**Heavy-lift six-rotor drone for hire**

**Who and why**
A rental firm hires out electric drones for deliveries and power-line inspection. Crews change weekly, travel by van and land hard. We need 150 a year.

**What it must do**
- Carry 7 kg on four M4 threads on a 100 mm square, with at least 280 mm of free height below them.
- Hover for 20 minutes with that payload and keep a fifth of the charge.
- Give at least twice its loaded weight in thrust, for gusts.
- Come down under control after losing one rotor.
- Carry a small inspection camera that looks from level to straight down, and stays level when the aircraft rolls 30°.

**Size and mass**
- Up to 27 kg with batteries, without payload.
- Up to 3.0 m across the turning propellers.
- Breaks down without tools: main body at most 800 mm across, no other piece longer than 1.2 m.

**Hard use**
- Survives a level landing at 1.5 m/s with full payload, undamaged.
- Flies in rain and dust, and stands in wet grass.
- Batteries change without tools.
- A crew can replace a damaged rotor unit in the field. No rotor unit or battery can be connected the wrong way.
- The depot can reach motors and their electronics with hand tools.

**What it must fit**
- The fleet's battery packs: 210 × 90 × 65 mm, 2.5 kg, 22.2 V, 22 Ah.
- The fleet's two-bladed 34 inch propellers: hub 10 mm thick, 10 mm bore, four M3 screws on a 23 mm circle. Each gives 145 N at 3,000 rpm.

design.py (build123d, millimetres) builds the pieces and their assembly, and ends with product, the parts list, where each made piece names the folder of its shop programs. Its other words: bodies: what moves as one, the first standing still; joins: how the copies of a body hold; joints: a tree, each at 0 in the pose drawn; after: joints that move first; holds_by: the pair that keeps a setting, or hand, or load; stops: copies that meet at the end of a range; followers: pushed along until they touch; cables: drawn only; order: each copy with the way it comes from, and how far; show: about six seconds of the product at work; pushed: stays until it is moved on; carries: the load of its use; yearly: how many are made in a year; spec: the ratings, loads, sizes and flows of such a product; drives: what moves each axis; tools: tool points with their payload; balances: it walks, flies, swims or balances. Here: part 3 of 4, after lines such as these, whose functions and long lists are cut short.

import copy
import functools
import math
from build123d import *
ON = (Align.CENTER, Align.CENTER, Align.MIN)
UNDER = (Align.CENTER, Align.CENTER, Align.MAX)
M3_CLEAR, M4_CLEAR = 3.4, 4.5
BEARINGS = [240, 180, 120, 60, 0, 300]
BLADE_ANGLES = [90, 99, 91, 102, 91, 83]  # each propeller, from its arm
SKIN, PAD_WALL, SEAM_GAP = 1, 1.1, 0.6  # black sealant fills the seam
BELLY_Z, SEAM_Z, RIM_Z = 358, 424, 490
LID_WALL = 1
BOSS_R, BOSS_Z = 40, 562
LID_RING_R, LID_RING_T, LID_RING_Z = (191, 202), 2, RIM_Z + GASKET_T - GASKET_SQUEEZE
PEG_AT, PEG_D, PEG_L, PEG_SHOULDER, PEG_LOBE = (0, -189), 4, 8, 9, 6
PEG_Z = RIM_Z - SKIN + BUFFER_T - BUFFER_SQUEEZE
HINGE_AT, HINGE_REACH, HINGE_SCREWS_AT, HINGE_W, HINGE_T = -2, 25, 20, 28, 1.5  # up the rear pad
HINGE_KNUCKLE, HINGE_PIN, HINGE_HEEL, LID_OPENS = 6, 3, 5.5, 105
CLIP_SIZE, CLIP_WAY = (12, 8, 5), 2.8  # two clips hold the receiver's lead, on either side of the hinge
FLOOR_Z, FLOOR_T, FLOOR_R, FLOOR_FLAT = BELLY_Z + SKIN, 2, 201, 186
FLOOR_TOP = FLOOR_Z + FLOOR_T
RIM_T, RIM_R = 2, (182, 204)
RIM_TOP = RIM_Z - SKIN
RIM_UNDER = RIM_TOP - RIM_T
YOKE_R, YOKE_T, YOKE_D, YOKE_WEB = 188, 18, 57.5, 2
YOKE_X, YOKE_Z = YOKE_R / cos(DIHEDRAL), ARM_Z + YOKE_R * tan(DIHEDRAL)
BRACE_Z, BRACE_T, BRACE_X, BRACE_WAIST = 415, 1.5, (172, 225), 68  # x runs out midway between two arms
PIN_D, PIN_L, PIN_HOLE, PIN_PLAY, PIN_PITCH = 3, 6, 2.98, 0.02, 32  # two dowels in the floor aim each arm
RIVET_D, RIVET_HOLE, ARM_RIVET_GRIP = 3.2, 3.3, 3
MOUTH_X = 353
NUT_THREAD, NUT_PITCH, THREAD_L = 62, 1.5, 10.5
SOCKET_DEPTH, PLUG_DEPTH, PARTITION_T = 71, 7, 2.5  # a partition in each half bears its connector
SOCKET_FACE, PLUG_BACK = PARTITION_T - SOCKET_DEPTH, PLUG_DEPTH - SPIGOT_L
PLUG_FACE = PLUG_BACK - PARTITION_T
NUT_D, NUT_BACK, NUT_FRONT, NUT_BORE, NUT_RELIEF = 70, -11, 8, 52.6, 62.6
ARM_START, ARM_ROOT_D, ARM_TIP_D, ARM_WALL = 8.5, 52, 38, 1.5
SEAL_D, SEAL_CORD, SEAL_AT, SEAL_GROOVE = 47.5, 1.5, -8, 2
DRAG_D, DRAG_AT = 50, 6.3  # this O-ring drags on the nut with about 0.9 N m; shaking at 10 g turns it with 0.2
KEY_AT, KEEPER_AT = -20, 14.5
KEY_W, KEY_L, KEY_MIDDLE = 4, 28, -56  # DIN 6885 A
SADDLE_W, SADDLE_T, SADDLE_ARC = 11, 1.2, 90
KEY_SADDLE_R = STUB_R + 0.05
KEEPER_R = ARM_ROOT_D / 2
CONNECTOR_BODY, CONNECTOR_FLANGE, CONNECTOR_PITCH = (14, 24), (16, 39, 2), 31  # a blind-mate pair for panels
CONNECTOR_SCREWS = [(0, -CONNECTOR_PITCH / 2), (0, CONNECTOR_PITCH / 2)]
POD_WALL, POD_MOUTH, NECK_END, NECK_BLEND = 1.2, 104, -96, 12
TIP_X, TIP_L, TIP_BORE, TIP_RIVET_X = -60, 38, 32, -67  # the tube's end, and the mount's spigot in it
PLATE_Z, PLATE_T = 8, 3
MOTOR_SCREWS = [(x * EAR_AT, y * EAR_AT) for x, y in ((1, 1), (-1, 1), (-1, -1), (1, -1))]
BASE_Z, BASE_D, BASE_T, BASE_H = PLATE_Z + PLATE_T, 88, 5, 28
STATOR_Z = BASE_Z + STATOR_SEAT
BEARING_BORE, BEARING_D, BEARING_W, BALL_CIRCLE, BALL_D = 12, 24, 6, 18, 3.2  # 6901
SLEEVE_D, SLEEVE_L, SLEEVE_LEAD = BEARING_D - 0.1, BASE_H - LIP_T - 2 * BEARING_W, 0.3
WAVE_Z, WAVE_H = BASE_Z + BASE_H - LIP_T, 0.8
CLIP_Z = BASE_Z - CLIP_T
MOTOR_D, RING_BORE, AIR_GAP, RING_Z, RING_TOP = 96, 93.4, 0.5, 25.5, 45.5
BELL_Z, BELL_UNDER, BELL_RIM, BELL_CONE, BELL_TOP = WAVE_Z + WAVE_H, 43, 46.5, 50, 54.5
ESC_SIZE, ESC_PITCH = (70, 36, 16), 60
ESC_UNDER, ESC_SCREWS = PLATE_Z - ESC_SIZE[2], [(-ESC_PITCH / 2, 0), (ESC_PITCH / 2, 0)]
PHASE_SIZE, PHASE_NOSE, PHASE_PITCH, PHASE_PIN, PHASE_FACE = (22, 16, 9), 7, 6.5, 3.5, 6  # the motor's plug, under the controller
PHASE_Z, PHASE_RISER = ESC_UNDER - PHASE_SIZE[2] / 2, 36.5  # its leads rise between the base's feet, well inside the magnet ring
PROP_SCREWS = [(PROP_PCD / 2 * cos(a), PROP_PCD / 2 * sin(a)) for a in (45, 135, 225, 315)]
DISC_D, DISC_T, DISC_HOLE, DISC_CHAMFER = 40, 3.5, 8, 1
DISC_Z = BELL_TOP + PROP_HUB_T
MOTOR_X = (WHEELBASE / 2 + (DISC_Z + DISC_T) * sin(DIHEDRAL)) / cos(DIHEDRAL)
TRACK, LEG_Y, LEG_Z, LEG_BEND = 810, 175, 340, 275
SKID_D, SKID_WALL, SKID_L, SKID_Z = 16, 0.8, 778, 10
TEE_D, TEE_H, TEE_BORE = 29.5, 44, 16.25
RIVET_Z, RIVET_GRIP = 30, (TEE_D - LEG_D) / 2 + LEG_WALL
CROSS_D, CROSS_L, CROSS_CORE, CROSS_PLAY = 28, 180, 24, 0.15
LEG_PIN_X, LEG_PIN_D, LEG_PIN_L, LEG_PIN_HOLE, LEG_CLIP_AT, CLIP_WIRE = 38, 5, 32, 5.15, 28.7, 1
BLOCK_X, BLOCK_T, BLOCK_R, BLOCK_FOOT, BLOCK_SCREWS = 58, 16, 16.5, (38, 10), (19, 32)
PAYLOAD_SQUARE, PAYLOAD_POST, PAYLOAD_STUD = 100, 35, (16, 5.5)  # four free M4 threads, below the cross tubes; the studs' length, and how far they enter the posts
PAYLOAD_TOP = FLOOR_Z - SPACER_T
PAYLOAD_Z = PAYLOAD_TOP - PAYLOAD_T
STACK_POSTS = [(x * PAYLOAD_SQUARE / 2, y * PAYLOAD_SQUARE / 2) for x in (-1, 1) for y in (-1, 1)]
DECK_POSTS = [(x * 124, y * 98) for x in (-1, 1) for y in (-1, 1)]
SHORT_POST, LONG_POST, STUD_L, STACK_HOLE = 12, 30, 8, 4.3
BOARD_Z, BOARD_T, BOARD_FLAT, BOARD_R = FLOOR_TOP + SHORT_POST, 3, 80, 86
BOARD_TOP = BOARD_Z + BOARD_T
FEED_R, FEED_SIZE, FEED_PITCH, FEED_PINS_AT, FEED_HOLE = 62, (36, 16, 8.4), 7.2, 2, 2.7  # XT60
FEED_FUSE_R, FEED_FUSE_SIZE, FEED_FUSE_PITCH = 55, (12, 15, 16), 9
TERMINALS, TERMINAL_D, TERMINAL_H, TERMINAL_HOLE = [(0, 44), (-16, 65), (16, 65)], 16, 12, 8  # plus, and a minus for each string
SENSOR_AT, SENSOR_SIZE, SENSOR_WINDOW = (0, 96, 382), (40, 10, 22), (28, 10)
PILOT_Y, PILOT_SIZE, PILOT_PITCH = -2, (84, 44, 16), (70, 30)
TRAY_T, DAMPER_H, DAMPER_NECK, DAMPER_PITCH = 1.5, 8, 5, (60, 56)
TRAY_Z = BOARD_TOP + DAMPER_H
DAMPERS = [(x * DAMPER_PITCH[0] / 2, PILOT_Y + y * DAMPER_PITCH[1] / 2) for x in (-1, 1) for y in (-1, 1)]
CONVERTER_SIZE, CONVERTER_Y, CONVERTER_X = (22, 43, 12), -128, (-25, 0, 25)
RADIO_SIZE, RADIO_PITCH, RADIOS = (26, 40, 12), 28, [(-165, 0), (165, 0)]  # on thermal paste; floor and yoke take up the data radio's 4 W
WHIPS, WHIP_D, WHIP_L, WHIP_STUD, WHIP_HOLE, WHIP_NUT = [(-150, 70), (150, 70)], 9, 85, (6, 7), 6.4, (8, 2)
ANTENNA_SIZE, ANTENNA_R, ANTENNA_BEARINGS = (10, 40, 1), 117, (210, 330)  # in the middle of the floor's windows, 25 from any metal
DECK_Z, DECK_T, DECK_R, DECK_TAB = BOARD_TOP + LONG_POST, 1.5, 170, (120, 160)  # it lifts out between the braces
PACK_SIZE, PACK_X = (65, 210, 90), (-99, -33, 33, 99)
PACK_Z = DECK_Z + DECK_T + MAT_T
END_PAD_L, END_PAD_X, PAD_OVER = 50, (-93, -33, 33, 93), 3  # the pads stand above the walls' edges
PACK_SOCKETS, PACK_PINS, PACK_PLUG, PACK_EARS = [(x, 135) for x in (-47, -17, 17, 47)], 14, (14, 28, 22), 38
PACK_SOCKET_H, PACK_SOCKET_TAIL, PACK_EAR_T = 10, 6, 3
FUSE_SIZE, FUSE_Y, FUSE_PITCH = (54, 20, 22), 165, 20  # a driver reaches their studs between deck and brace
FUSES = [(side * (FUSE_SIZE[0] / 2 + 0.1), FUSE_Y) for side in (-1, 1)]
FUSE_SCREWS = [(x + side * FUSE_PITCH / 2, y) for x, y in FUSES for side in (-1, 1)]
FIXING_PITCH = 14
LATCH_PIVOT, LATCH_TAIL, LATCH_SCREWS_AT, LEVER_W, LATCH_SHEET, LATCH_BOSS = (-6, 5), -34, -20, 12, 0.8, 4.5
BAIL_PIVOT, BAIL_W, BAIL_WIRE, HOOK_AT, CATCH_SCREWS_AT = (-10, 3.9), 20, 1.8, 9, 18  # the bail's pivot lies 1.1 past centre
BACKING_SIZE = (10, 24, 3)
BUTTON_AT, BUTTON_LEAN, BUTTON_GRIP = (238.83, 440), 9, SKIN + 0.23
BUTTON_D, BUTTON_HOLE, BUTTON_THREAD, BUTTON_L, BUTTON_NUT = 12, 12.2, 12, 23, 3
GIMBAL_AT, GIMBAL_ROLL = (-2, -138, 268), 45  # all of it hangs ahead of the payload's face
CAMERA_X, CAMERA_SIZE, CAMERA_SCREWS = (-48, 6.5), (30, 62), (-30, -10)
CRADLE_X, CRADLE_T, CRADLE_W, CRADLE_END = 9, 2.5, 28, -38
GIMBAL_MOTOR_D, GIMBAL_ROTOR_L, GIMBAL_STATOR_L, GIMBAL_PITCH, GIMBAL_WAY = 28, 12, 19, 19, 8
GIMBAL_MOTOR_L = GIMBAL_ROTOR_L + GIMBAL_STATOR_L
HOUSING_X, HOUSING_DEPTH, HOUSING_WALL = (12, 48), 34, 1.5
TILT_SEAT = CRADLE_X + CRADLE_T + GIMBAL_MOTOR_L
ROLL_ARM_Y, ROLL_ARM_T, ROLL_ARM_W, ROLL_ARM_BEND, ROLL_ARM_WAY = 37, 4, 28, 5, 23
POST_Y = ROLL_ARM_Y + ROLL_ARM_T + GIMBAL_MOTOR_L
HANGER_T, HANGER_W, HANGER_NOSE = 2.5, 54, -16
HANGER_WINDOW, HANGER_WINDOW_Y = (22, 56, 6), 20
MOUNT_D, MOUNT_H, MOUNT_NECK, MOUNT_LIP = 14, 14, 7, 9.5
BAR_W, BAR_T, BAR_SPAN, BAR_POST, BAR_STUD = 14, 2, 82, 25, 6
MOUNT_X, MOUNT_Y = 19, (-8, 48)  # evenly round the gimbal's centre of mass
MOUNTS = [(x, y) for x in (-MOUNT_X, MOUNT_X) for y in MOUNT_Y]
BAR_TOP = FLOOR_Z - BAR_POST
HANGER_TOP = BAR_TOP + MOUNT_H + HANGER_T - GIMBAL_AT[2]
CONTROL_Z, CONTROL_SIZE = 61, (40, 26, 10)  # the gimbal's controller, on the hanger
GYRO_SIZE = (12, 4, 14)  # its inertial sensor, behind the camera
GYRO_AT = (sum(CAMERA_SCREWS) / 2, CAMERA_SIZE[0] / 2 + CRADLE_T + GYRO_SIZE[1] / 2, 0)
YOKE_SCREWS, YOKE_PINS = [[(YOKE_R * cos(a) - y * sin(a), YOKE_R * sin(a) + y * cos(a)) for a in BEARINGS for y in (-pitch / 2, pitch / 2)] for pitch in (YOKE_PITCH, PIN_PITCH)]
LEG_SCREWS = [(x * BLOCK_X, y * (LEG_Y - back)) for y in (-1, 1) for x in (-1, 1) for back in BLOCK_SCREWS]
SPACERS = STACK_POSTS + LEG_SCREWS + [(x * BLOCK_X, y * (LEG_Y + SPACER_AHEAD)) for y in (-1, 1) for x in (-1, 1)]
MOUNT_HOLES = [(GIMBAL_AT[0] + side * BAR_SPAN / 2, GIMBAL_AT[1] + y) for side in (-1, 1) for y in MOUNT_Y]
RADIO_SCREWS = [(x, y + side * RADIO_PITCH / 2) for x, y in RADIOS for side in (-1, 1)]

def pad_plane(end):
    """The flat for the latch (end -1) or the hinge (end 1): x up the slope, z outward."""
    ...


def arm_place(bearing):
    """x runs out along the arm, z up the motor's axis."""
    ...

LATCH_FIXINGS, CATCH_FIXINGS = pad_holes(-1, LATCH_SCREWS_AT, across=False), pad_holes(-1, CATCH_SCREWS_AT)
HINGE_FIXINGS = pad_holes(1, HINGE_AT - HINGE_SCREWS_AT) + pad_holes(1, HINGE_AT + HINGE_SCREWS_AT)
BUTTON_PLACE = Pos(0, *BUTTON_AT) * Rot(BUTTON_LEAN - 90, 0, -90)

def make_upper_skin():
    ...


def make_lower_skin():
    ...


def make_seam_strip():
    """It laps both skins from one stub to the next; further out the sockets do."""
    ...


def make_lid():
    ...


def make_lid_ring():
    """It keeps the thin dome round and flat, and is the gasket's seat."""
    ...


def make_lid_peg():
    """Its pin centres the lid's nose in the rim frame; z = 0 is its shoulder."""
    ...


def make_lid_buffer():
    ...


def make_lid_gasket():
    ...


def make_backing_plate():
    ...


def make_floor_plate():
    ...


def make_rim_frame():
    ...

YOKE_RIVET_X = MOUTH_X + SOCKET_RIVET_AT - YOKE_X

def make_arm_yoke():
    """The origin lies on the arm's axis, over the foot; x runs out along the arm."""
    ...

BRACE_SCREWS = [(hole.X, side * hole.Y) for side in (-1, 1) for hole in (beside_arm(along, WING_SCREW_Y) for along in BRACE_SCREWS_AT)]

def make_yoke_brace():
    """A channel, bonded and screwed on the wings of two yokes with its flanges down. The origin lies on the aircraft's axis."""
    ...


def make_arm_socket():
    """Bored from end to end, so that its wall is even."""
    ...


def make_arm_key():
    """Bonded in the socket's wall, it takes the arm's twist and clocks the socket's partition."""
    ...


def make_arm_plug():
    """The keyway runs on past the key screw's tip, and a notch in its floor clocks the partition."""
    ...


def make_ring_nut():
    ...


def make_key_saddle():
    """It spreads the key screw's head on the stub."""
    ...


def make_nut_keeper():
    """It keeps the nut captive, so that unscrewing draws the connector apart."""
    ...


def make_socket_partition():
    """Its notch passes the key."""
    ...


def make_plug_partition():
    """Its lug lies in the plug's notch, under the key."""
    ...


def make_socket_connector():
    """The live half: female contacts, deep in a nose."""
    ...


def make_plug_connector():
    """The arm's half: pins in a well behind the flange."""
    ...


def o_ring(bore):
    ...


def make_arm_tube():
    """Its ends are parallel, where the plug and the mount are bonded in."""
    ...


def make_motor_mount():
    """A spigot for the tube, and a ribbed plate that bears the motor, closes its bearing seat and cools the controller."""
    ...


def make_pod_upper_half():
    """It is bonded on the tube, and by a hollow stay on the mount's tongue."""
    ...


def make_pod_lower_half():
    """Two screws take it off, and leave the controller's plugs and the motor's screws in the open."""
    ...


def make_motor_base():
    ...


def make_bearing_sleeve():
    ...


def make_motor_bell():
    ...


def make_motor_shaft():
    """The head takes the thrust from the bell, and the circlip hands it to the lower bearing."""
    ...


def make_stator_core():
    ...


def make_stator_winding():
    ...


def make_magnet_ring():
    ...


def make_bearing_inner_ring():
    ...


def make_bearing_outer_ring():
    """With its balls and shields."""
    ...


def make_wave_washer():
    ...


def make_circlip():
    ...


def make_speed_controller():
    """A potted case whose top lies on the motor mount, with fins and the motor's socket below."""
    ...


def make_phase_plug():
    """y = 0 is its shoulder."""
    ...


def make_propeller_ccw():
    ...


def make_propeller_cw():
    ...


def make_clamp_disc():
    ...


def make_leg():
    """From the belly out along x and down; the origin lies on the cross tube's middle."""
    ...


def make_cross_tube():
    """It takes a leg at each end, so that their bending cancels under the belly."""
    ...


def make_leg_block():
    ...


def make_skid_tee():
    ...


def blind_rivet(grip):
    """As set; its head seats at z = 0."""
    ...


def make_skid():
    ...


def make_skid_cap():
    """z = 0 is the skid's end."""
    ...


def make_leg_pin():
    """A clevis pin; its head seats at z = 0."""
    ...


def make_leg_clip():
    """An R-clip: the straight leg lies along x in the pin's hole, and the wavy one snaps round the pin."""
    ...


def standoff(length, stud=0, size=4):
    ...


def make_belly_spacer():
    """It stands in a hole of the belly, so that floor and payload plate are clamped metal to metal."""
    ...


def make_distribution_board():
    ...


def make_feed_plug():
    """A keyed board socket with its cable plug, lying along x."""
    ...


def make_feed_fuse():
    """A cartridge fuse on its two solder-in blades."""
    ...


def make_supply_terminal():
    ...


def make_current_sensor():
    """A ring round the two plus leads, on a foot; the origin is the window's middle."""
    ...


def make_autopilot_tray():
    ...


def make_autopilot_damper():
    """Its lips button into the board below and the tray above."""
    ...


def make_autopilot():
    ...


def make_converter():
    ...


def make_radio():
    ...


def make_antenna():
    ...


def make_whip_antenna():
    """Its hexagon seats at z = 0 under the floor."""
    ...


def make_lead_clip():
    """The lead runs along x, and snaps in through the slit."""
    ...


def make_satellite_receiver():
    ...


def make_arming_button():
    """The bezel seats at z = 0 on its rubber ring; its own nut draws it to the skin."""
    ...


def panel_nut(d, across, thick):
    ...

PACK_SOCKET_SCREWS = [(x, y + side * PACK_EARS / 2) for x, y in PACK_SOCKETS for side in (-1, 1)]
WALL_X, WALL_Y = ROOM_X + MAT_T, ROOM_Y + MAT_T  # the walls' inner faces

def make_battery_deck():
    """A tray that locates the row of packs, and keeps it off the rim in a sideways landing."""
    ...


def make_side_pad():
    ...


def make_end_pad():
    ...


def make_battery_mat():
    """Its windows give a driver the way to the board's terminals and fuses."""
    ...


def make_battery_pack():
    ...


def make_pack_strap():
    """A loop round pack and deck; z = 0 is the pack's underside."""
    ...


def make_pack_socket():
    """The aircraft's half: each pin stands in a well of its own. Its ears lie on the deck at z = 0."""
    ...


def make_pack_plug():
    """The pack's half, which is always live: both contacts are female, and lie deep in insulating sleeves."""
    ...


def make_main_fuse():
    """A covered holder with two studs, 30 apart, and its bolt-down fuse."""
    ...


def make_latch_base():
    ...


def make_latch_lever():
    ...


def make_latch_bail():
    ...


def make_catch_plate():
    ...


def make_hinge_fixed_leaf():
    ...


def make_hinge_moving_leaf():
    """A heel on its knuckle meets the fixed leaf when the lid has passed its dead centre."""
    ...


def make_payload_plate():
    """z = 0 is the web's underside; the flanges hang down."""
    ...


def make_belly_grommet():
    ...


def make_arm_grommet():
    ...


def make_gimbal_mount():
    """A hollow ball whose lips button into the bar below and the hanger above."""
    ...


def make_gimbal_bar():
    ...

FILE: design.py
def make_gimbal_hanger():
    with BuildPart() as hanger:
        with BuildSketch(Plane.YZ) as angle:
            Polygon((HANGER_NOSE, HANGER_TOP), (HANGER_NOSE, HANGER_TOP - HANGER_T), (POST_Y, HANGER_TOP - HANGER_T), (POST_Y, 0),
                    (POST_Y + HANGER_T, 0), (POST_Y + HANGER_T, HANGER_TOP), align=None)
            for corner, radius in (((POST_Y, HANGER_TOP - HANGER_T), HANGER_T), ((POST_Y + HANGER_T, HANGER_TOP), 2 * HANGER_T)):
                fillet(angle.vertices().sort_by_distance(corner)[0], radius)
        extrude(amount=HANGER_W / 2, both=True)
        with BuildSketch(Plane.XZ.offset(-POST_Y)):
            Circle(HANGER_W / 2)
        extrude(amount=-HANGER_T)
        with BuildSketch(Plane.XZ.offset(-POST_Y)):
            with Locations((0, 0), (0, CONTROL_Z)):
                with GridLocations(GIMBAL_PITCH, 0, 2, 1):
                    Circle(M3_CLEAR / 2)
            with Locations((0, CONTROL_Z)):
                Circle(GIMBAL_WAY / 2)
        extrude(amount=-HANGER_T, mode=Mode.SUBTRACT)
        with BuildSketch(Plane.XY.offset(HANGER_TOP)):
            with Locations(*MOUNTS):
                Circle(MOUNT_NECK / 2)
            with Locations((0, HANGER_WINDOW_Y)):
                RectangleRounded(*HANGER_WINDOW)
        extrude(amount=-HANGER_T, mode=Mode.SUBTRACT)
    return hanger.part


def make_gimbal_controller():
    """z = 0 is its seat, where the three leads from the hull plug in."""
    with BuildPart() as case:
        Box(*CONTROL_SIZE, align=ON)
        fillet(case.edges().filter_by(Axis.Z), 3)
        chamfer(case.edges().group_by(Axis.Z)[-1], 1)
        with GridLocations(GIMBAL_PITCH, 0, 2, 1):
            Cylinder(3 / 2, 6, align=ON, mode=Mode.SUBTRACT)
    return case.part


def make_gimbal_gyro():
    with BuildPart() as case:
        Box(*GYRO_SIZE)
        fillet(case.edges().filter_by(Axis.Y), 1.5)
    return case.part


def make_gimbal_stator():
    """With driver, encoder and slip ring; z = 0 is its seat."""
    with BuildPart() as stator:
        Cylinder(GIMBAL_MOTOR_D / 2, GIMBAL_STATOR_L - 0.4, align=ON)
        Cylinder(6, GIMBAL_MOTOR_L - 3, align=ON)
        with GridLocations(GIMBAL_PITCH, 0, 2, 1):
            Cylinder(3 / 2, 6, align=ON, mode=Mode.SUBTRACT)
    return stator.part


def make_gimbal_rotor():
    with BuildPart() as rotor:
        with Locations((0, 0, GIMBAL_STATOR_L)):
            Cylinder(GIMBAL_MOTOR_D / 2, GIMBAL_ROTOR_L, align=ON)
            Cylinder(6.05, GIMBAL_ROTOR_L - 2.9, align=ON, mode=Mode.SUBTRACT)
        with Locations((0, 0, GIMBAL_MOTOR_L)):
            with GridLocations(GIMBAL_PITCH, 0, 2, 1):
                Hole(3 / 2, 6)
    return rotor.part


def make_roll_arm():
    """A thick angle from the roll motor round the camera to the tilt motor."""
    back, side = ROLL_ARM_Y + ROLL_ARM_T, TILT_SEAT + ROLL_ARM_T
    with BuildPart() as arm:
        with BuildSketch() as angle:
            Polygon((0, ROLL_ARM_Y), (TILT_SEAT, ROLL_ARM_Y), (TILT_SEAT, 0), (side, 0), (side, back), (0, back), align=None)
            for corner, radius in (((TILT_SEAT, ROLL_ARM_Y), ROLL_ARM_BEND), ((side, back), ROLL_ARM_BEND + ROLL_ARM_T)):
                fillet(angle.vertices().sort_by_distance(corner)[0], radius)
        extrude(amount=ROLL_ARM_W / 2, both=True)
        for seat in (Plane.XZ.offset(-back), Plane.YZ.offset(TILT_SEAT)):
            with BuildSketch(seat):
                Circle(ROLL_ARM_W / 2)
            extrude(amount=ROLL_ARM_T)
            with BuildSketch(seat):
                with GridLocations(0, GIMBAL_PITCH, 1, 2):
                    Circle(M3_CLEAR / 2)
            extrude(amount=ROLL_ARM_T, mode=Mode.SUBTRACT)
        with Locations(Location((ROLL_ARM_WAY, back, 0), (90, 0, 0))):
            Hole(GIMBAL_WAY / 2, ROLL_ARM_T)
    return arm.part


def make_tilt_housing():
    """It slides over the roll arm's end and covers the tilt motor."""
    (near, far), floor = HOUSING_X, TILT_SEAT + ROLL_ARM_T
    with BuildPart() as housing:
        with BuildSketch(Plane.YZ.offset(near)):
            RectangleRounded(HOUSING_DEPTH, CAMERA_SIZE[1], 5)
        extrude(amount=far - near)
        with BuildSketch(Plane.YZ.offset(near)):
            RectangleRounded(HOUSING_DEPTH - 2 * HOUSING_WALL, CAMERA_SIZE[1] - 2 * HOUSING_WALL, 5 - HOUSING_WALL)
        extrude(amount=floor - near, mode=Mode.SUBTRACT)
        with Locations(*[Location((far, 0, side * GIMBAL_PITCH / 2), (0, 90, 0)) for side in (-1, 1)]):
            Hole(3.25, far - floor)  # for the heads of the motor's screws
        with Locations((floor, HOUSING_DEPTH / 2)):
            Box(ROLL_ARM_T + 0.4, 4 * HOUSING_WALL, ROLL_ARM_W + 0.6, align=(Align.MAX, Align.CENTER, Align.CENTER), mode=Mode.SUBTRACT)
        with Locations((ROLL_ARM_WAY, HOUSING_DEPTH / 2)):
            Box(GIMBAL_WAY, 4 * HOUSING_WALL, 6, mode=Mode.SUBTRACT)  # the cable's way in
    return housing.part


def make_camera_cradle():
    back = CAMERA_SIZE[0] / 2
    with BuildPart() as cradle:
        with BuildSketch() as angle:
            Polygon((CRADLE_X, -CRADLE_W / 2), (CRADLE_X + CRADLE_T, -CRADLE_W / 2), (CRADLE_X + CRADLE_T, back + CRADLE_T), (CRADLE_END, back + CRADLE_T),
                    (CRADLE_END, back), (CRADLE_X, back), align=None)
            for corner, radius in (((CRADLE_X, back), CRADLE_T), ((CRADLE_X + CRADLE_T, back + CRADLE_T), 2 * CRADLE_T)):
                fillet(angle.vertices().sort_by_distance(corner)[0], radius)
        extrude(amount=CRADLE_W / 2, both=True)
        with BuildSketch(Plane.YZ.offset(CRADLE_X)):
            Circle(GIMBAL_WAY / 2)
            with GridLocations(0, GIMBAL_PITCH, 1, 2):
                Circle(M3_CLEAR / 2)
        extrude(amount=CRADLE_T, mode=Mode.SUBTRACT)
        with Locations(*[Location((x, back, 0), (90, 0, 0)) for x in CAMERA_SCREWS]):
            Cylinder(M3_CLEAR / 2, 4 * CRADLE_T, mode=Mode.SUBTRACT)
    return cradle.part


def make_camera():
    with BuildPart() as camera:
        with BuildSketch(Plane.YZ.offset(CAMERA_X[0])):
            RectangleRounded(*CAMERA_SIZE, 5)
        extrude(amount=CAMERA_X[1] - CAMERA_X[0])
        chamfer(camera.faces().sort_by(Axis.X)[0].edges(), 1.5)
        with Locations(Location((sum(CAMERA_X) / 2, -CAMERA_SIZE[0] / 2, 0), (90, 0, 0))):
            Cylinder(14, 6, align=ON)
            with Locations((0, 0, 6)):
                Cone(8, 11, 6, mode=Mode.SUBTRACT)  # the lens hood
        with Locations(*[Location((x, CAMERA_SIZE[0] / 2, 0), (-90, 0, 0)) for x in CAMERA_SCREWS]):
            Hole(3 / 2, 6)
    return camera.part


# ================================================================ Standard parts

BUTTON_HEADS = {3: (5.7, 1.65, 2), 4: (7.6, 2.2, 2.5)}  # ISO 7380: diameter, height, key
WASHER_T = 0.5  # ISO 7089, M3


def make_screw(d, length):
    across, high, key = BUTTON_HEADS[d]
    with BuildPart() as screw:
        with BuildSketch(Plane.XZ):
            with BuildLine():
                Polyline((0.65 * key, high), (0, high), (0, -length), (0.4 * d, -length), (d / 2, 0.1 * d - length), (d / 2, 0), (across / 2, 0), (across / 2, 0.15 * high))
                RadiusArc((across / 2, 0.15 * high), (0.65 * key, high), -0.6 * across)
            make_face()
        revolve(axis=Axis.Z)
        with BuildSketch(Plane.XY.offset(high)):
            RegularPolygon(key / 2, 6, major_radius=False)
        extrude(amount=-0.65 * high, mode=Mode.SUBTRACT)
    return screw.part


def make_payload_stud():
    with BuildPart() as stud:
        Cylinder(4 / 2, PAYLOAD_STUD[0], align=UNDER)
        chamfer(stud.edges().sort_by(Axis.Z)[0], 0.45)
        with BuildSketch():
            RegularPolygon(2 / 2, 6, major_radius=False)
        extrude(amount=-2.5, mode=Mode.SUBTRACT)
    return stud.part


def make_pack_socket_nut():
    with BuildPart() as nut:
        with BuildSketch():
            RegularPolygon(5.5 / 2, 6, major_radius=False)
        extrude(amount=2.4)
        Cylinder(5.2 / 2, 4, align=ON)
        Hole(3 / 2)
    return nut.part


def make_latch_washer():
    with BuildPart() as washer:
        Cylinder(7 / 2, WASHER_T, align=ON)
        Hole(3.2 / 2)
    return washer.part


def make_yoke_pin():
    with BuildPart() as pin:
        Cylinder(PIN_D / 2, PIN_L, align=ON)
    return pin.part


# ================================================================ Places

ARMS = [arm_place(bearing) for bearing in BEARINGS]
YOKES = [arm * Pos(YOKE_X, 0, 0) for arm in ARMS]
COUPLINGS = [arm * Pos(MOUTH_X, 0, 0) * Rot(0, 90, 0) for arm in ARMS]
PODS = [arm * Pos(MOTOR_X, 0, 0) for arm in ARMS]
ROTORS = [pod * Rot(0, 0, angle) for pod, angle in zip(PODS, BLADE_ANGLES)]

BEARING_ZS = (BASE_Z, BASE_Z + BEARING_W + SLEEVE_L)
LEGS = [Pos(0, y * LEG_Y, LEG_Z) * Rot(0, 0, turn) for y in (-1, 1) for turn in (180, 0)]
BLOCKS = [Plane((x * BLOCK_X, y * LEG_Y, LEG_Z), x_dir=(0, -y, 0), z_dir=(-y, 0, 0)).location for y in (-1, 1) for x in (-1, 1)]
TEES = [Pos(x * TRACK / 2, y * LEG_Y, 0) * Rot(0, 0, 90 + 90 * y) for y in (-1, 1) for x in (-1, 1)]
LEG_PINS = [Plane((x * LEG_PIN_X, y * (LEG_Y + CROSS_D / 2), LEG_Z), x_dir=(x, 0, 0), z_dir=(0, y, 0)).location for y in (-1, 1) for x in (-1, 1)]
BRACES = [Rot(0, 0, bearing + 30) * Pos(0, 0, BRACE_Z) for bearing in BEARINGS]
SOCKET_CONNECTORS = [place * Pos(0, 0, SOCKET_FACE) * Rot(0, 0, 180 * (k % 2)) for k, place in enumerate(COUPLINGS)]
PLUG_CONNECTORS = [place * Pos(0, 0, PLUG_FACE - SOCKET_FACE) * Rot(0, 180, 0) for place in SOCKET_CONNECTORS]
ANTENNAS = [Rot(0, 0, bearing) * Pos(ANTENNA_R, 0, FLOOR_Z) for bearing in ANTENNA_BEARINGS]
LATCH, HINGE = pad_plane(-1).location, pad_plane(1).location * Pos(HINGE_AT, 0)
BACKINGS = [LATCH * Pos(CATCH_SCREWS_AT, 0), HINGE * Pos(HINGE_SCREWS_AT, 0), HINGE * Pos(-HINGE_SCREWS_AT, 0)]
GIMBAL = Pos(GIMBAL_AT)
ROLLED = GIMBAL * Rot(0, -GIMBAL_ROLL, 0)
FLIP = Rot(180, 0, 0)
PILOT_Z, DECK_TOP = TRAY_Z + TRAY_T, DECK_Z + DECK_T
PACK_PLACES = [Pos(x, y, DECK_TOP) * Rot(0, 0, turn) for (x, y), turn in zip(PACK_SOCKETS, (180, 0, 0, 180))]  # the outer two face about, so that all packs are wired alike
PADS_Z = DECK_TOP + DECK_T
SIDE_PADS = [Rot(0, 0, turn) * Pos(0, WALL_X, PADS_Z) * Rot(90, 0, 0) for turn in (90, -90)]
END_PADS = [Rot(0, 0, turn) * Pos(x, WALL_Y, PADS_Z) * Rot(90, 0, 0) for turn, places in ((180, END_PAD_X), (0, END_PAD_X[::3])) for x in places]
LEAD_CLIPS = [Rot(0, 0, 12) * Pos(0, RIM_R[0] + CLIP_SIZE[1] / 2 + 1, RIM_UNDER) * FLIP, Rot(0, 0, -15) * Pos(0, LID_RING_R[0] + CLIP_SIZE[1] / 2, LID_RING_Z + LID_RING_T)]
ACROSS = (-1, 1)

if __name__ == "__main__":
    screw = functools.cache(make_screw)
    yoke, yoke_pin, socket, arm_key, arm_rivet = make_arm_yoke(), make_yoke_pin(), make_arm_socket(), make_arm_key(), blind_rivet(ARM_RIVET_GRIP)
    socket_partition, plug_partition, socket_connector, plug_connector = make_socket_partition(), make_plug_partition(), make_socket_connector(), make_plug_connector()
    plug, seal, drag_ring, ring_nut = make_arm_plug(), o_ring(SEAL_D), o_ring(DRAG_D), make_ring_nut()
    key_saddle, nut_keeper, tube, upper_half, lower_half = make_key_saddle(), make_nut_keeper(), make_arm_tube(), make_pod_upper_half(), make_pod_lower_half()
    motor_mount, controller, base, core, winding = make_motor_mount(), make_speed_controller(), make_motor_base(), make_stator_core(), make_stator_winding()
    outer_ring, inner_ring, sleeve, wave_washer, circlip = make_bearing_outer_ring(), make_bearing_inner_ring(), make_bearing_sleeve(), make_wave_washer(), make_circlip()
    shaft, bell, magnet_ring, clamp_disc = make_motor_shaft(), make_motor_bell(), make_magnet_ring(), make_clamp_disc()
    propeller_ccw, propeller_cw = make_propeller_ccw(), make_propeller_cw()
    leg, cross_tube, leg_block, leg_pin, tee, skid, cap = make_leg(), make_cross_tube(), make_leg_block(), make_leg_pin(), make_skid_tee(), make_skid(), make_skid_cap()
    board_post, stack_post, deck_post = standoff(SHORT_POST), standoff(LONG_POST, STUD_L), standoff(DECK_Z - FLOOR_TOP)
    feed_plug, terminal, damper, converter = make_feed_plug(), make_supply_terminal(), make_autopilot_damper(), make_converter()
    radio, antenna, main_fuse, backing = make_radio(), make_antenna(), make_main_fuse(), make_backing_plate()
    pack, strap, pack_socket, pack_plug = make_battery_pack(), make_pack_strap(), make_pack_socket(), make_pack_plug()
    mount, gimbal_stator, gimbal_rotor = make_gimbal_mount(), make_gimbal_stator(), make_gimbal_rotor()
    leg_clip, tee_rivet, phase_plug, lock_nut = make_leg_clip(), blind_rivet(RIVET_GRIP), make_phase_plug(), make_pack_socket_nut()
    payload_stud, payload_post, feed_fuse, latch_washer = make_payload_stud(), standoff(PAYLOAD_POST), make_feed_fuse(), make_latch_washer()
    seam_strip, brace, spacer, side_pad, end_pad = make_seam_strip(), make_yoke_brace(), make_belly_spacer(), make_side_pad(), make_end_pad()
    whip, whip_nut, lead_clip, bar, bar_post = make_whip_antenna(), panel_nut(WHIP_STUD[0], *WHIP_NUT), make_lead_clip(), make_gimbal_bar(), standoff(BAR_POST, BAR_STUD, 3)

    assembly = Compound(children=[
        Location() * make_upper_skin(),  # Upper skin-1
        Location() * make_lower_skin(),  # Lower skin-1
        *[Rot(0, 0, bearing + 30) * seam_strip for bearing in BEARINGS],  # Seam strip
        Location() * make_lid(),  # Lid-1
        Pos(0, 0, LID_RING_Z) * make_lid_ring(),  # Lid ring-1
        Pos(*PEG_AT, PEG_Z) * make_lid_peg(),  # Lid peg-1
        Pos(*PEG_AT, PEG_Z) * make_lid_buffer(),  # Lid buffer-1
        Pos(0, 0, RIM_Z) * make_lid_gasket(),  # Lid gasket-1
        Pos(0, 0, FLOOR_Z) * make_floor_plate(),  # Floor plate-1
        Pos(0, 0, RIM_UNDER) * make_rim_frame(),  # Rim frame-1
        *[place * yoke for place in YOKES],  # Arm yoke
        *[Pos(x, y, FLOOR_Z) * yoke_pin for x, y in YOKE_PINS],  # Yoke pin
        *[Pos(x, y, FLOOR_Z) * FLIP * screw(4, 10) for x, y in YOKE_SCREWS],  # Floor screw
        *[Pos(x, y, RIM_TOP) * screw(4, 10) for x, y in YOKE_SCREWS],  # Rim screw
        *[place * Pos(0, 0, BRACE_T) * FLIP * brace for place in BRACES],  # Yoke brace
        *[place * Pos(x, y, BRACE_T) * screw(3, 5) for place in BRACES for x, y in BRACE_SCREWS],  # Brace screw

        *[place * socket for place in COUPLINGS],  # Arm socket
        *[place * arm_key for place in COUPLINGS],  # Arm key
        *[place * Pos(0, 0, -SOCKET_DEPTH) * socket_partition for place in COUPLINGS],  # Socket partition
        *[place * socket_connector for place in SOCKET_CONNECTORS],  # Socket connector
        *[place * plug for place in COUPLINGS],  # Arm plug
        *[place * Pos(0, 0, PLUG_FACE) * plug_partition for place in COUPLINGS],  # Plug partition
        *[place * plug_connector for place in PLUG_CONNECTORS],  # Plug connector
        *[place * Pos(x, y, CONNECTOR_FLANGE[2]) * screw(3, 5) for place in SOCKET_CONNECTORS + PLUG_CONNECTORS for x, y in CONNECTOR_SCREWS],  # Connector screw
        *[place * Pos(0, 0, SEAL_AT) * seal for place in COUPLINGS],  # Coupling seal
        *[place * Pos(0, 0, DRAG_AT) * drag_ring for place in COUPLINGS],  # Nut drag ring
        *[place * ring_nut for place in COUPLINGS],  # Ring nut
        *[arm * Pos(MOUTH_X + KEY_AT, 0, 0) * key_saddle for arm in ARMS],  # Key saddle
        *[arm * Pos(MOUTH_X + KEY_AT, 0, KEY_SADDLE_R + SADDLE_T) * screw(3, 6) for arm in ARMS],  # Key screw
        *[arm * Pos(MOUTH_X + KEEPER_AT, 0, 0) * nut_keeper for arm in ARMS],  # Nut keeper
        *[arm * Pos(MOUTH_X + KEEPER_AT, 0, KEEPER_R + SADDLE_T) * screw(3, 6) for arm in ARMS],  # Keeper screw
        *[pod * tube for pod in PODS],  # Arm tube
        *[place * Pos(YOKE_RIVET_X, 0, YOKE_D / 2) * arm_rivet for place in YOKES],  # Arm rivet
        *[pod * Pos(TIP_RIVET_X, 0, -ARM_TIP_D / 2) * FLIP * arm_rivet for pod in PODS],  # Arm rivet
        *[pod * upper_half for pod in PODS],  # Pod upper half
        *[pod * lower_half for pod in PODS],  # Pod lower half
        *[pod * Pos(x, y, ESC_UNDER - POD_WALL) * FLIP * screw(3, 6) for pod in PODS for x, y in ESC_SCREWS],  # Pod screw

        *[pod * motor_mount for pod in PODS],  # Motor mount
        *[pod * Pos(0, 0, PLATE_Z) * controller for pod in PODS],  # Speed controller
        *[pod * Pos(x, y, BASE_Z) * screw(3, 8) for pod in PODS for x, y in ESC_SCREWS],  # Controller screw
        *[pod * Pos(0, PHASE_FACE, PHASE_Z) * phase_plug for pod in PODS],  # Phase plug
        *[pod * Pos(x, y, PLATE_Z) * FLIP * screw(4, 8) for pod in PODS for x, y in MOTOR_SCREWS],  # Motor screw
        *[pod * Pos(0, 0, BASE_Z) * base for pod in PODS],  # Motor base
        *[pod * Pos(0, 0, STATOR_Z) * core for pod in PODS],  # Stator core
        *[pod * Pos(0, 0, STATOR_Z) * winding for pod in PODS],  # Stator winding
        *[pod * Pos(0, 0, z) * outer_ring for pod in PODS for z in BEARING_ZS],  # Bearing outer ring
        *[pod * Pos(0, 0, BASE_Z + BEARING_W) * sleeve for pod in PODS],  # Bearing sleeve
        *[rotor * Pos(0, 0, z) * inner_ring for rotor in ROTORS for z in BEARING_ZS],  # Bearing inner ring
        *[rotor * Pos(0, 0, WAVE_Z) * wave_washer for rotor in ROTORS],  # Wave washer
        *[rotor * Pos(0, 0, CLIP_Z) * circlip for rotor in ROTORS],  # Circlip
        *[rotor * shaft for rotor in ROTORS],  # Motor shaft
        *[rotor * bell for rotor in ROTORS],  # Motor bell
        *[rotor * Pos(0, 0, RING_Z) * magnet_ring for rotor in ROTORS],  # Magnet ring
        *[rotor * Pos(0, 0, BELL_TOP) * propeller_ccw for rotor in ROTORS[0::2]],  # Propeller CCW
        *[rotor * Pos(0, 0, BELL_TOP) * propeller_cw for rotor in ROTORS[1::2]],  # Propeller CW
        *[rotor * Pos(0, 0, DISC_Z) * clamp_disc for rotor in ROTORS],  # Clamp disc
        *[rotor * Pos(x, y, DISC_Z + DISC_T) * screw(3, 20) for rotor in ROTORS for x, y in PROP_SCREWS],  # Propeller screw

        *[place * leg for place in LEGS],  # Leg
        *[Pos(0, y * LEG_Y, LEG_Z) * Rot(0, 90, 0) * cross_tube for y in ACROSS],  # Cross tube
        *[place * leg_block for place in BLOCKS],  # Leg block
        *[Pos(x, y, FLOOR_TOP) * screw(4, 12) for x, y in LEG_SCREWS],  # Leg block screw
        *[place * leg_pin for place in LEG_PINS],  # Leg pin
        *[place * Pos(0, 0, -LEG_CLIP_AT) * leg_clip for place in LEG_PINS],  # Leg clip
        *[place * tee for place in TEES],  # Skid tee
        *[place * Pos(0, -TEE_D / 2, RIVET_Z) * Rot(90, 0, 0) * tee_rivet for place in TEES],  # Tee rivet
        *[Pos(x * TRACK / 2, 0, SKID_Z) * skid for x in ACROSS],  # Skid
        *[Pos(x * TRACK / 2, y * SKID_L / 2, SKID_Z) * Rot(-90 * y, 0, 0) * cap for y in ACROSS for x in ACROSS],  # Skid cap

        Pos(0, 0, PAYLOAD_Z) * make_payload_plate(),  # Payload plate-1
        *[Pos(x, y, PAYLOAD_TOP) * spacer for x, y in SPACERS],  # Belly spacer
        Pos(0, 0, PAYLOAD_TOP) * make_belly_grommet(),  # Belly grommet-1
        *[Pos(x, y, PAYLOAD_Z - PAYLOAD_STUD[1]) * FLIP * payload_stud for x, y in STACK_POSTS],  # Payload stud
        *[Pos(x, y, PAYLOAD_Z) * FLIP * payload_post for x, y in STACK_POSTS],  # Payload post
        *[Pos(x, y, FLOOR_TOP) * board_post for x, y in STACK_POSTS],  # Board post
        *[Pos(x, y, BOARD_TOP) * stack_post for x, y in STACK_POSTS],  # Stack post
        *[Pos(x, y, FLOOR_TOP) * deck_post for x, y in DECK_POSTS],  # Deck post
        *[Pos(x, y, FLOOR_Z) * FLIP * screw(4, 10) for x, y in DECK_POSTS],  # Deck post screw
        Pos(0, 0, BOARD_Z) * make_distribution_board(),  # Distribution board-1
        *[Rot(0, 0, bearing) * Pos(FEED_R, 0, BOARD_TOP) * feed_plug for bearing in BEARINGS],  # Feed plug
        *[Rot(0, 0, bearing) * Pos(FEED_FUSE_R, 0, BOARD_TOP) * feed_fuse for bearing in BEARINGS],  # Feed fuse
        *[Pos(x, y, BOARD_TOP) * terminal for x, y in TERMINALS],  # Supply terminal
        Pos(SENSOR_AT) * make_current_sensor(),  # Current sensor-1
        *[Pos(x, y, BOARD_TOP) * damper for x, y in DAMPERS],  # Autopilot damper
        Pos(0, PILOT_Y, TRAY_Z) * make_autopilot_tray(),  # Autopilot tray-1
        Pos(0, PILOT_Y, PILOT_Z) * make_autopilot(),  # Autopilot-1
        *[Pos(x * PILOT_PITCH[0] / 2, PILOT_Y + y * PILOT_PITCH[1] / 2, TRAY_Z) * FLIP * screw(3, 6) for x in ACROSS for y in ACROSS],  # Autopilot screw
        *[Pos(x, CONVERTER_Y, FLOOR_TOP) * converter for x in CONVERTER_X[0::2]],  # Converter 5 V
        Pos(CONVERTER_X[1], CONVERTER_Y, FLOOR_TOP) * converter,  # Converter 12 V-1
        Pos(*RADIOS[0], FLOOR_TOP) * radio,  # Control receiver-1
        Pos(*RADIOS[1], FLOOR_TOP) * radio,  # Data radio-1
        *[Pos(x, y, FLOOR_Z) * FLIP * screw(3, 6) for x, y in RADIO_SCREWS],  # Radio screw
        *[place * antenna for place in ANTENNAS],  # Antenna
        *[Pos(x, y, FLOOR_Z) * whip for x, y in WHIPS],  # Whip antenna
        *[Pos(x, y, FLOOR_TOP) * whip_nut for x, y in WHIPS],  # Whip nut
        *[Pos(x, y, FLOOR_TOP) * main_fuse for x, y in FUSES],  # Main fuse
        *[Pos(x, y, FLOOR_Z) * FLIP * screw(3, 8) for x, y in FUSE_SCREWS],  # Fuse screw
        Pos(0, 0, BOSS_Z - LID_WALL) * make_satellite_receiver(),  # Satellite receiver-1
        *[place * lead_clip for place in LEAD_CLIPS],  # Lead clip
        BUTTON_PLACE * make_arming_button(),  # Arming button-1
        BUTTON_PLACE * Pos(0, 0, -BUTTON_GRIP) * FLIP * panel_nut(BUTTON_D, 14, BUTTON_NUT),  # Button nut-1

        Pos(0, 0, DECK_Z) * make_battery_deck(),  # Battery deck-1
        *[Pos(x, y, DECK_TOP) * screw(4, 10) for x, y in STACK_POSTS + DECK_POSTS],  # Deck screw
        Pos(0, 0, DECK_TOP) * make_battery_mat(),  # Battery mat-1
        *[place * side_pad for place in SIDE_PADS],  # Side pad
        *[place * end_pad for place in END_PADS],  # End pad
        *[Pos(x, 0, PACK_Z) * pack for x in PACK_X],  # Battery pack
        *[Pos(x, 0, PACK_Z) * strap for x in PACK_X],  # Pack strap
        *[place * pack_socket for place in PACK_PLACES],  # Pack socket
        *[Pos(x, y, DECK_TOP + PACK_EAR_T) * screw(3, 10) for x, y in PACK_SOCKET_SCREWS],  # Pack socket screw
        *[Pos(x, y, DECK_Z) * FLIP * lock_nut for x, y in PACK_SOCKET_SCREWS],  # Pack socket nut
        *[place * Pos(0, 0, PACK_SOCKET_H) * pack_plug for place in PACK_PLACES],  # Pack plug

        LATCH * make_latch_base(),  # Latch base-1
        LATCH * make_latch_lever(),  # Latch lever-1
        LATCH * make_latch_bail(),  # Latch bail-1
        LATCH * make_catch_plate(),  # Catch plate-1
        *[place * Pos(0, 0, -PAD_WALL - BACKING_SIZE[2]) * backing for place in BACKINGS],  # Backing plate
        *[place * Pos(0, 0, -PAD_WALL) * FLIP * latch_washer for place in LATCH_FIXINGS],  # Latch washer
        *[place * Pos(0, 0, -PAD_WALL - WASHER_T) * FLIP * screw(3, 6) for place in LATCH_FIXINGS],  # Latch screw
        *[place * Pos(0, 0, LATCH_SHEET) * screw(3, 6) for place in CATCH_FIXINGS],  # Catch screw
        HINGE * make_hinge_fixed_leaf(),  # Hinge fixed leaf-1
        HINGE * make_hinge_moving_leaf(),  # Hinge moving leaf-1
        *[place * Pos(0, 0, HINGE_T) * screw(3, 6) for place in HINGE_FIXINGS],  # Hinge screw

        *[Pos(x, y, FLOOR_Z) * FLIP * bar_post for x, y in MOUNT_HOLES],  # Gimbal post
        *[Pos(GIMBAL_AT[0], GIMBAL_AT[1] + y, BAR_TOP - BAR_T) * bar for y in MOUNT_Y],  # Gimbal bar
        *[Pos(GIMBAL_AT[0] + x, GIMBAL_AT[1] + y, BAR_TOP) * mount for x, y in MOUNTS],  # Gimbal mount
        *[Pos(x, y, BAR_TOP - BAR_T) * FLIP * screw(3, 8) for x, y in MOUNT_HOLES],  # Mount screw
        GIMBAL * make_gimbal_hanger(),  # Gimbal hanger-1
        GIMBAL * Pos(0, POST_Y, CONTROL_Z) * Rot(90, 0, 0) * make_gimbal_controller(),  # Gimbal controller-1
        GIMBAL * Pos(0, POST_Y, 0) * Rot(90, 0, 0) * gimbal_stator,  # Gimbal stator-1
        ROLLED * Pos(0, POST_Y, 0) * Rot(90, 0, 90) * gimbal_rotor,  # Gimbal rotor-1
        ROLLED * make_roll_arm(),  # Roll arm-1
        ROLLED * Pos(ROLL_ARM_WAY, ROLL_ARM_Y + ROLL_ARM_T, 0) * Rot(-90, 0, 0) * make_arm_grommet(),  # Arm grommet-1
        ROLLED * make_tilt_housing(),  # Tilt housing-1
        ROLLED * Pos(TILT_SEAT, 0, 0) * Rot(0, -90, 0) * gimbal_stator,  # Gimbal stator-2
        ROLLED * Pos(TILT_SEAT, 0, 0) * Rot(0, -90, 0) * gimbal_rotor,  # Gimbal rotor-2
        ROLLED * make_camera_cradle(),  # Camera cradle-1
        ROLLED * make_camera(),  # Camera-1
        ROLLED * Pos(GYRO_AT) * make_gimbal_gyro(),  # Gimbal gyro-1
        *[GIMBAL * Pos(side * GIMBAL_PITCH / 2, POST_Y + HANGER_T, z) * Rot(-90, 0, 0) * screw(3, 8) for z in (0, CONTROL_Z) for side in ACROSS],  # Hanger screw
        *[ROLLED * Pos(0, ROLL_ARM_Y, side * GIMBAL_PITCH / 2) * Rot(90, 0, 0) * screw(3, 8) for side in ACROSS],  # Roll arm screw
        *[ROLLED * Pos(TILT_SEAT + ROLL_ARM_T, 0, side * GIMBAL_PITCH / 2) * Rot(0, 90, 0) * screw(3, 8) for side in ACROSS],  # Roll arm screw
        *[ROLLED * Pos(CRADLE_X, 0, side * GIMBAL_PITCH / 2) * Rot(0, -90, 0) * screw(3, 8) for side in ACROSS],  # Cradle screw
        *[ROLLED * Pos(x, CAMERA_SIZE[0] / 2 + CRADLE_T, 0) * Rot(-90, 0, 0) * screw(3, 8) for x in CAMERA_SCREWS],  # Cradle screw
    ])


# ================================================================ The product

def spot(place, *point):
    return [round(v, 3) for v in (place * Pos(*point)).position]


def way(place, *direction):
    return [round(v, 5) for v in (place * Pos(*direction)).position - place.position]


def copies(name, first, last=None):
    return [f"{name}-{n}" for n in range(first, (last or first) + 1)]


def on_arm(n, name, each=1):
    """The copies of a piece that belong to arm n."""
    return copies(name, (n - 1) * each + 1, n * each)


def put(names, source=None, travel=30, **more):
    step = {"put": [names] if isinstance(names, str) else names, **more}
    return {**step, "from": source, "travel": travel} if source else step


def made(name, material, finish, **more):
    return {name: {"folder": name.lower().replace(" ", "_"), "material": material, "finish": finish, **more}}


def bought(name, sold_as, material, finish, grams, **more):
    return {name: {"bought": sold_as, "material": material, "finish": finish, "grams": grams, **more}}


def thread(d, pitch, start, end, male=False):
    return {"male": male, "d": d, "pitch": pitch, "from": list(start), "to": list(end)}


UP, DOWN = [0, 0, 1], [0, 0, -1]
NUMBERS = range(1, 7)
ALLOY, HARD_ALLOY, SHEET_ALLOY = "aluminium 6061-T6", "aluminium 7075-T6", "aluminium 5052-H32"
BLACK, MATT = "black anodised", "#26282e plastic"
MOTOR_KIT = "frameless outrunner motor 8812, 36 slots, 40 poles, 100 rpm/V, 50 V 54 A 2700 W"
GIMBAL_MOTOR = "gimbal motor 28 x 31 with driver, encoder and slip ring, 12 V 1 A, 0.1 N m"
PACK_CONNECTOR = "anti-spark connector pair for panels, keyed, finger-proof, 8 mm contacts, 200 A peak"
ARM_CONNECTOR = "blind-mate connector pair for panels, polarised, floating, 2 x 80 A and 3 signal contacts"
TOGGLE_LATCH = "toggle latch 44 x 20, wire bail, stainless, 200 N"
LID_HINGE = f"surface hinge {2 * HINGE_REACH} x {HINGE_W} with a stop at {LID_OPENS} degrees, stainless"
# All screws have a nylon locking patch (DIN 267-28), since liquid threadlocker cracks polycarbonate. What passes through a skin is bedded in silicone.
SCREWS = {"Floor screw": "M4x10", "Rim screw": "M4x10", "Key screw": "M3x6", "Keeper screw": "M3x6", "Controller screw": "M3x8", "Propeller screw": "M3x20",
          "Motor screw": "M4x8", "Pod screw": "M3x6", "Leg block screw": "M4x12", "Deck post screw": "M4x10", "Autopilot screw": "M3x6", "Fuse screw": "M3x8",
          "Deck screw": "M4x10", "Pack socket screw": "M3x10", "Latch screw": "M3x6", "Catch screw": "M3x6", "Mount screw": "M3x8", "Hanger screw": "M3x8",
          "Roll arm screw": "M3x8", "Cradle screw": "M3x8", "Brace screw": "M3x5", "Connector screw": "M3x5", "Radio screw": "M3x6", "Hinge screw": "M3x6"}
RADIO_THREADS = [thread(3, 0.5, (0, side * RADIO_PITCH / 2, 0), (0, side * RADIO_PITCH / 2, 6)) for side in ACROSS]
BRIGHT_SCREWS = ("Key screw", "Keeper screw", "Latch screw", "Catch screw", "Hinge screw")

pieces = {
    **made("Upper skin", "PC", MATT),
    **made("Lower skin", "PC", MATT),
    **made("Seam strip", "ASA", "black plastic"),
    **made("Lid", "PC", MATT),
    **made("Lid ring", ALLOY, BLACK),
    **made("Lid peg", ALLOY, "aluminium"),
    **made("Lid gasket", "foam", "black foam"),  # semi-closed-cell EPDM
    **made("Backing plate", ALLOY, "aluminium"),
    **made("Floor plate", HARD_ALLOY, BLACK),
    **made("Rim frame", ALLOY, BLACK),
    **made("Arm yoke", ALLOY, BLACK),
    **made("Yoke brace", SHEET_ALLOY, BLACK),
    **made("Arm socket", ALLOY, BLACK, threads=[thread(NUT_THREAD, NUT_PITCH, (0, 0, 0), (0, 0, -THREAD_L), male=True)]),
    **made("Arm plug", ALLOY, BLACK),
    **made("Socket partition", ALLOY, BLACK),
    **made("Plug partition", ALLOY, BLACK),
    **made("Ring nut", ALLOY, BLACK, threads=[thread(NUT_THREAD, NUT_PITCH, (0, 0, NUT_BACK), (0, 0, 0))]),
    **made("Key saddle", "brass C260", "brass"),
    **made("Nut keeper", "brass C260", "brass"),
    **made("Pod upper half", "ASA", MATT),
    **made("Pod lower half", "ASA", MATT),
    **made("Motor mount", ALLOY, BLACK),
    **made("Motor base", ALLOY, BLACK),
    **made("Bearing sleeve", ALLOY, "aluminium"),
    **made("Motor shaft", "stainless steel 420", "stainless steel"),
    **made("Motor bell", ALLOY, BLACK),
    **made("Clamp disc", ALLOY, BLACK),
    **made("Leg", HARD_ALLOY, BLACK),
    **made("Cross tube", HARD_ALLOY, BLACK),
    **made("Leg block", ALLOY, BLACK),
    **made("Skid tee", ALLOY, BLACK),
    **made("Skid", HARD_ALLOY, BLACK),
    **made("Payload plate", SHEET_ALLOY, BLACK),
    **made("Belly spacer", SHEET_ALLOY, "aluminium"),
    **made("Distribution board", "FR4", "black plastic"),
    **made("Autopilot tray", "phenolic laminate", "dark grey plastic"),
    **made("Battery deck", SHEET_ALLOY, BLACK),
    **made("Battery mat", "foam", "dark grey foam"),
    **made("Side pad", "foam", "dark grey foam"),
    **made("End pad", "foam", "dark grey foam"),
    **made("Gimbal bar", ALLOY, BLACK),
    **made("Gimbal hanger", SHEET_ALLOY, BLACK),
    **made("Roll arm", SHEET_ALLOY, BLACK),
    **made("Tilt housing", "PA12", "black plastic"),
    **made("Camera cradle", SHEET_ALLOY, BLACK),

    **bought("Arm tube", "roll-wrapped carbon tube, tapered 52 to 38, wall 1.5, four fifths of the fibres lengthwise, 110 GPa, matt; cut to length and drilled", "carbon fibre", MATT, 155),
    **bought("Propeller CCW", "carbon propeller 34 x 11.5 inch, anticlockwise", "carbon fibre over foam", "#454c60 plastic", 120),
    **bought("Propeller CW", "carbon propeller 34 x 11.5 inch, clockwise", "carbon fibre over foam", "#454c60 plastic", 120),
    **bought("Stator core", MOTOR_KIT, "electrical steel", "blackened steel", 205),
    **bought("Stator winding", MOTOR_KIT, "copper", "copper", 110),
    **bought("Magnet ring", MOTOR_KIT, "steel and neodymium", "blackened steel", 105),
    "Bearing outer ring": {"bought": "BEARING 6901", "finish": "stainless steel"},
    "Bearing inner ring": {"bought": "BEARING 6901", "finish": "stainless steel"},
    **bought("Wave washer", "wave spring washer 12 x 18 x 0.2, for 12 mm shaft, 25 N", "stainless spring steel 301", "stainless steel", 0.2, flexible=True),

    **bought("Circlip", "shaft circlip DIN 471 12 x 1, groove 11.5 x 1.1", "stainless spring steel 301", "stainless steel", 0.5, flexible=True),
    **bought("Speed controller", "brushless speed controller, potted, 100 V 80 A", "aluminium", BLACK, 100,
             threads=[thread(3, 0.5, (x, y, 0), (x, y, -ESC_SIZE[2])) for x, y in ESC_SCREWS]),
    **bought("Phase plug", "keyed three-pole motor plug, 3.5 mm contacts, 60 A", "PA6", "yellow plastic", 5),
    **bought("Socket connector", ARM_CONNECTOR, "PBT-GF30", "black plastic", 14),
    **bought("Plug connector", ARM_CONNECTOR, "PBT-GF30", "black plastic", 11),
    **bought("Arm key", f"parallel key DIN 6885 A {KEY_W} x {KEY_W} x {KEY_L}, stainless", "stainless steel 304", "stainless steel", 3.4),
    "Coupling seal": {"bought": f"ORING {SEAL_D}x{SEAL_CORD}", "material": "rubber NBR"},
    "Nut drag ring": {"bought": f"ORING {DRAG_D}x{SEAL_CORD}", "material": "rubber NBR"},
    **bought("Arm rivet", "blind rivet 3.2 x 6, dome, stainless, grip 1.5 to 3.5", "stainless steel 304", "stainless steel", 0.7, set=True),
    **bought("Tee rivet", "blind rivet 3.2 x 8, dome, aluminium, grip 3 to 5", "aluminium", "aluminium", 0.4, set=True),
    "Payload stud": {"bought": f"ISO4026 M4x{PAYLOAD_STUD[0]}", "material": "stainless steel 304", "finish": "stainless steel"},
    **bought("Payload post", "hexagon standoff M4 x 35, aluminium", "aluminium", BLACK, 2.8, threads=[thread(4, 0.7, (0, 0, 0), (0, 0, PAYLOAD_POST))]),
    "Pack socket nut": {"bought": "ISO10511 M3", "material": "stainless steel 304", "finish": "stainless steel"},
    "Yoke pin": {"bought": f"ISO2338 {PIN_D}x{PIN_L}", "finish": "stainless steel"},
    **bought("Leg pin", "clevis pin 5 x 32 with cross hole, stainless", "stainless steel 304", "black", 5.6),
    **bought("Leg clip", "R-clip, wire 1, for a 5 mm pin, stainless", "stainless spring steel 301", "black", 0.4, flexible=True),
    **bought("Lid buffer", "rubber washer 3.8 x 9 x 3, 60 Shore A", "rubber EPDM", "black rubber", 0.2),
    **bought("Skid cap", "rubber tube end cap 16", "rubber EPDM", "black rubber", 3),
    **bought("Belly grommet", "push-in rubber grommet for a 12 mm hole, 12 x 8, 1.5 mm panel", "rubber", "black rubber", 0.6, flexible=True),
    **bought("Arm grommet", "push-in rubber grommet for an 8 mm hole, 8 x 6, 4 mm panel", "rubber", "black rubber", 0.3, flexible=True),
    **bought("Board post", "hexagon standoff M4 x 12, aluminium", "aluminium", "aluminium", 1, threads=[thread(4, 0.7, (0, 0, 0), (0, 0, SHORT_POST))]),
    **bought("Stack post", "hexagon standoff M4 x 30 with stud 8, aluminium", "aluminium", "aluminium", 3.3,
             threads=[thread(4, 0.7, (0, 0, LONG_POST), (0, 0, LONG_POST - 12)), thread(4, 0.7, (0, 0, 0), (0, 0, -STUD_L), male=True)]),
    **bought("Deck post", "hexagon standoff M4 x 45, aluminium", "aluminium", "aluminium", 3.7, threads=[thread(4, 0.7, (0, 0, 0), (0, 0, DECK_Z - FLOOR_TOP))]),
    **bought("Feed plug", "connector pair XT60PW, board socket and cable plug, 60 A peak", "PA6", "yellow plastic", 7),  # the socket is soldered and the plug pulls out
    **bought("Feed fuse", "cartridge fuse on solder-in blades, low profile, 58 V 60 A", "PA6", "yellow plastic", 4),
    **bought("Supply terminal", "solder-in power terminal M6 with lug screw, 350 A", "brass", "tin", 20),
    **bought("Current sensor", "Hall current sensor, ring type, 400 A, 5 V", "PBT-GF30", "blue plastic", 28),
    **bought("Autopilot", "autopilot with three inertial sensors, compass, barometer and two supply inputs, 5 V 3 W", "aluminium", "orange paint", 60,
             threads=[thread(3, 0.5, (x * PILOT_PITCH[0] / 2, y * PILOT_PITCH[1] / 2, 0), (x * PILOT_PITCH[0] / 2, y * PILOT_PITCH[1] / 2, 7)) for x in ACROSS for y in ACROSS]),
    **bought("Autopilot damper", "silicone damper ball 10 x 8 for 5 mm holes", "silicone", "blue rubber", 0.7),
    **bought("Converter 5 V", "step-down converter module, 100 V in, 5 V 3 A", "aluminium", "aluminium", 20),
    **bought("Converter 12 V", "step-down converter module, 100 V in, 12 V 5 A", "aluminium", "aluminium", 22),
    **bought("Control receiver", "radio control receiver 2.4 GHz with antenna diversity, 5 V 0.5 W", "ABS", "dark grey plastic", 12, threads=RADIO_THREADS),
    **bought("Data radio", "data and video radio with two antenna ports, cooled through its base, 12 V 4 W", "aluminium", "red paint", 25, threads=RADIO_THREADS),
    **bought("Antenna", "self-adhesive printed dipole antenna 40 x 10, with coaxial lead", "FR4", "green plastic", 1),
    **bought("Whip antenna", f"dipole whip antenna {WHIP_D} x {WHIP_L}, 2.4 GHz, with bulkhead stud M6 x 0.75 and coaxial lead", "TPU", "black plastic", 9,
             threads=[thread(WHIP_STUD[0], 0.75, (0, 0, 0), (0, 0, WHIP_STUD[1]), male=True)]),
    **bought("Whip nut", "panel nut M6 x 0.75", "brass", "nickel", 0.5, threads=[thread(WHIP_STUD[0], 0.75, (0, 0, 0), (0, 0, WHIP_NUT[1]))]),
    **bought("Lead clip", "self-adhesive cable clip for 2.5 mm", "PA6", "black plastic", 0.4),
    **bought("Main fuse", "covered fuse holder with bolt-down fuse MIDI, 58 V 175 A", "PA6-GF30 V0", "red plastic", 34,
             threads=[thread(3, 0.5, (side * FUSE_PITCH / 2, 0, 0), (side * FUSE_PITCH / 2, 0, 7)) for side in ACROSS]),
    **bought("Satellite receiver", "satellite receiver with compass, 5 V 0.5 W", "ABS", "white plastic", 35),
    **bought("Arming button", "panel push button 12 mm, momentary, flush, 2 A", "stainless steel 304", "stainless steel", 5.8,
             threads=[thread(BUTTON_D, 0.75, (0, 0, 0), (0, 0, -BUTTON_THREAD), male=True)]),
    **bought("Button nut", "panel nut M12 x 0.75", "brass", "nickel", 1, threads=[thread(BUTTON_D, 0.75, (0, 0, 0), (0, 0, BUTTON_NUT))]),
    **bought("Battery pack", "lithium polymer battery pack 6S, 22.2 V 22 Ah 25 C, with protection monitor and thermistor", "lithium polymer", "blue plastic", 2500),
    **bought("Pack strap", "hook and loop battery strap 16 x 700", "fabric", "red fabric", 9, flexible=True),
    **bought("Pack socket", PACK_CONNECTOR, "PA6", "dark grey plastic", 17),
    **bought("Pack plug", PACK_CONNECTOR, "PA6", "dark grey plastic", 17),
    **bought("Latch base", TOGGLE_LATCH, "stainless steel 304", "chrome", 3.5,
             threads=[thread(3, 0.5, (x, 0, 0), (x, 0, LATCH_BOSS)) for x in (LATCH_SCREWS_AT - FIXING_PITCH / 2, LATCH_SCREWS_AT + FIXING_PITCH / 2)]),
    "Latch washer": {"bought": "ISO7089 M3", "finish": "stainless steel"},
    **bought("Latch lever", TOGGLE_LATCH, "stainless steel 304", "chrome", 4),
    **bought("Latch bail", TOGGLE_LATCH, "stainless steel 304", "chrome", 1.1),
    **bought("Catch plate", "catch plate for toggle latch 44, 25 wide, stainless", "stainless steel 304", "chrome", 1.6),
    **bought("Hinge fixed leaf", LID_HINGE, "stainless steel 304", "stainless steel", 11.5),
    **bought("Hinge moving leaf", LID_HINGE, "stainless steel 304", "stainless steel", 9.5),
    **bought("Gimbal post", "hexagon standoff M3 x 25 with stud 6, aluminium", "aluminium", BLACK, 1.7,
             threads=[thread(3, 0.5, (0, 0, BAR_POST), (0, 0, BAR_POST - 9)), thread(3, 0.5, (0, 0, 0), (0, 0, -BAR_STUD), male=True)]),
    **bought("Gimbal mount", "hollow silicone damper ball 14 x 14 for 7 mm holes, 30 Shore A, for 100 g: 0.5 N/mm, 0.15 in shear", "silicone", "black rubber", 1.2),
    **bought("Gimbal stator", GIMBAL_MOTOR, "aluminium", BLACK, 28, threads=[thread(3, 0.5, (side * GIMBAL_PITCH / 2, 0, 0), (side * GIMBAL_PITCH / 2, 0, 6)) for side in ACROSS]),
    **bought("Gimbal rotor", GIMBAL_MOTOR, "aluminium", BLACK, 17,
             threads=[thread(3, 0.5, (side * GIMBAL_PITCH / 2, 0, GIMBAL_MOTOR_L), (side * GIMBAL_PITCH / 2, 0, GIMBAL_MOTOR_L - 6)) for side in ACROSS]),
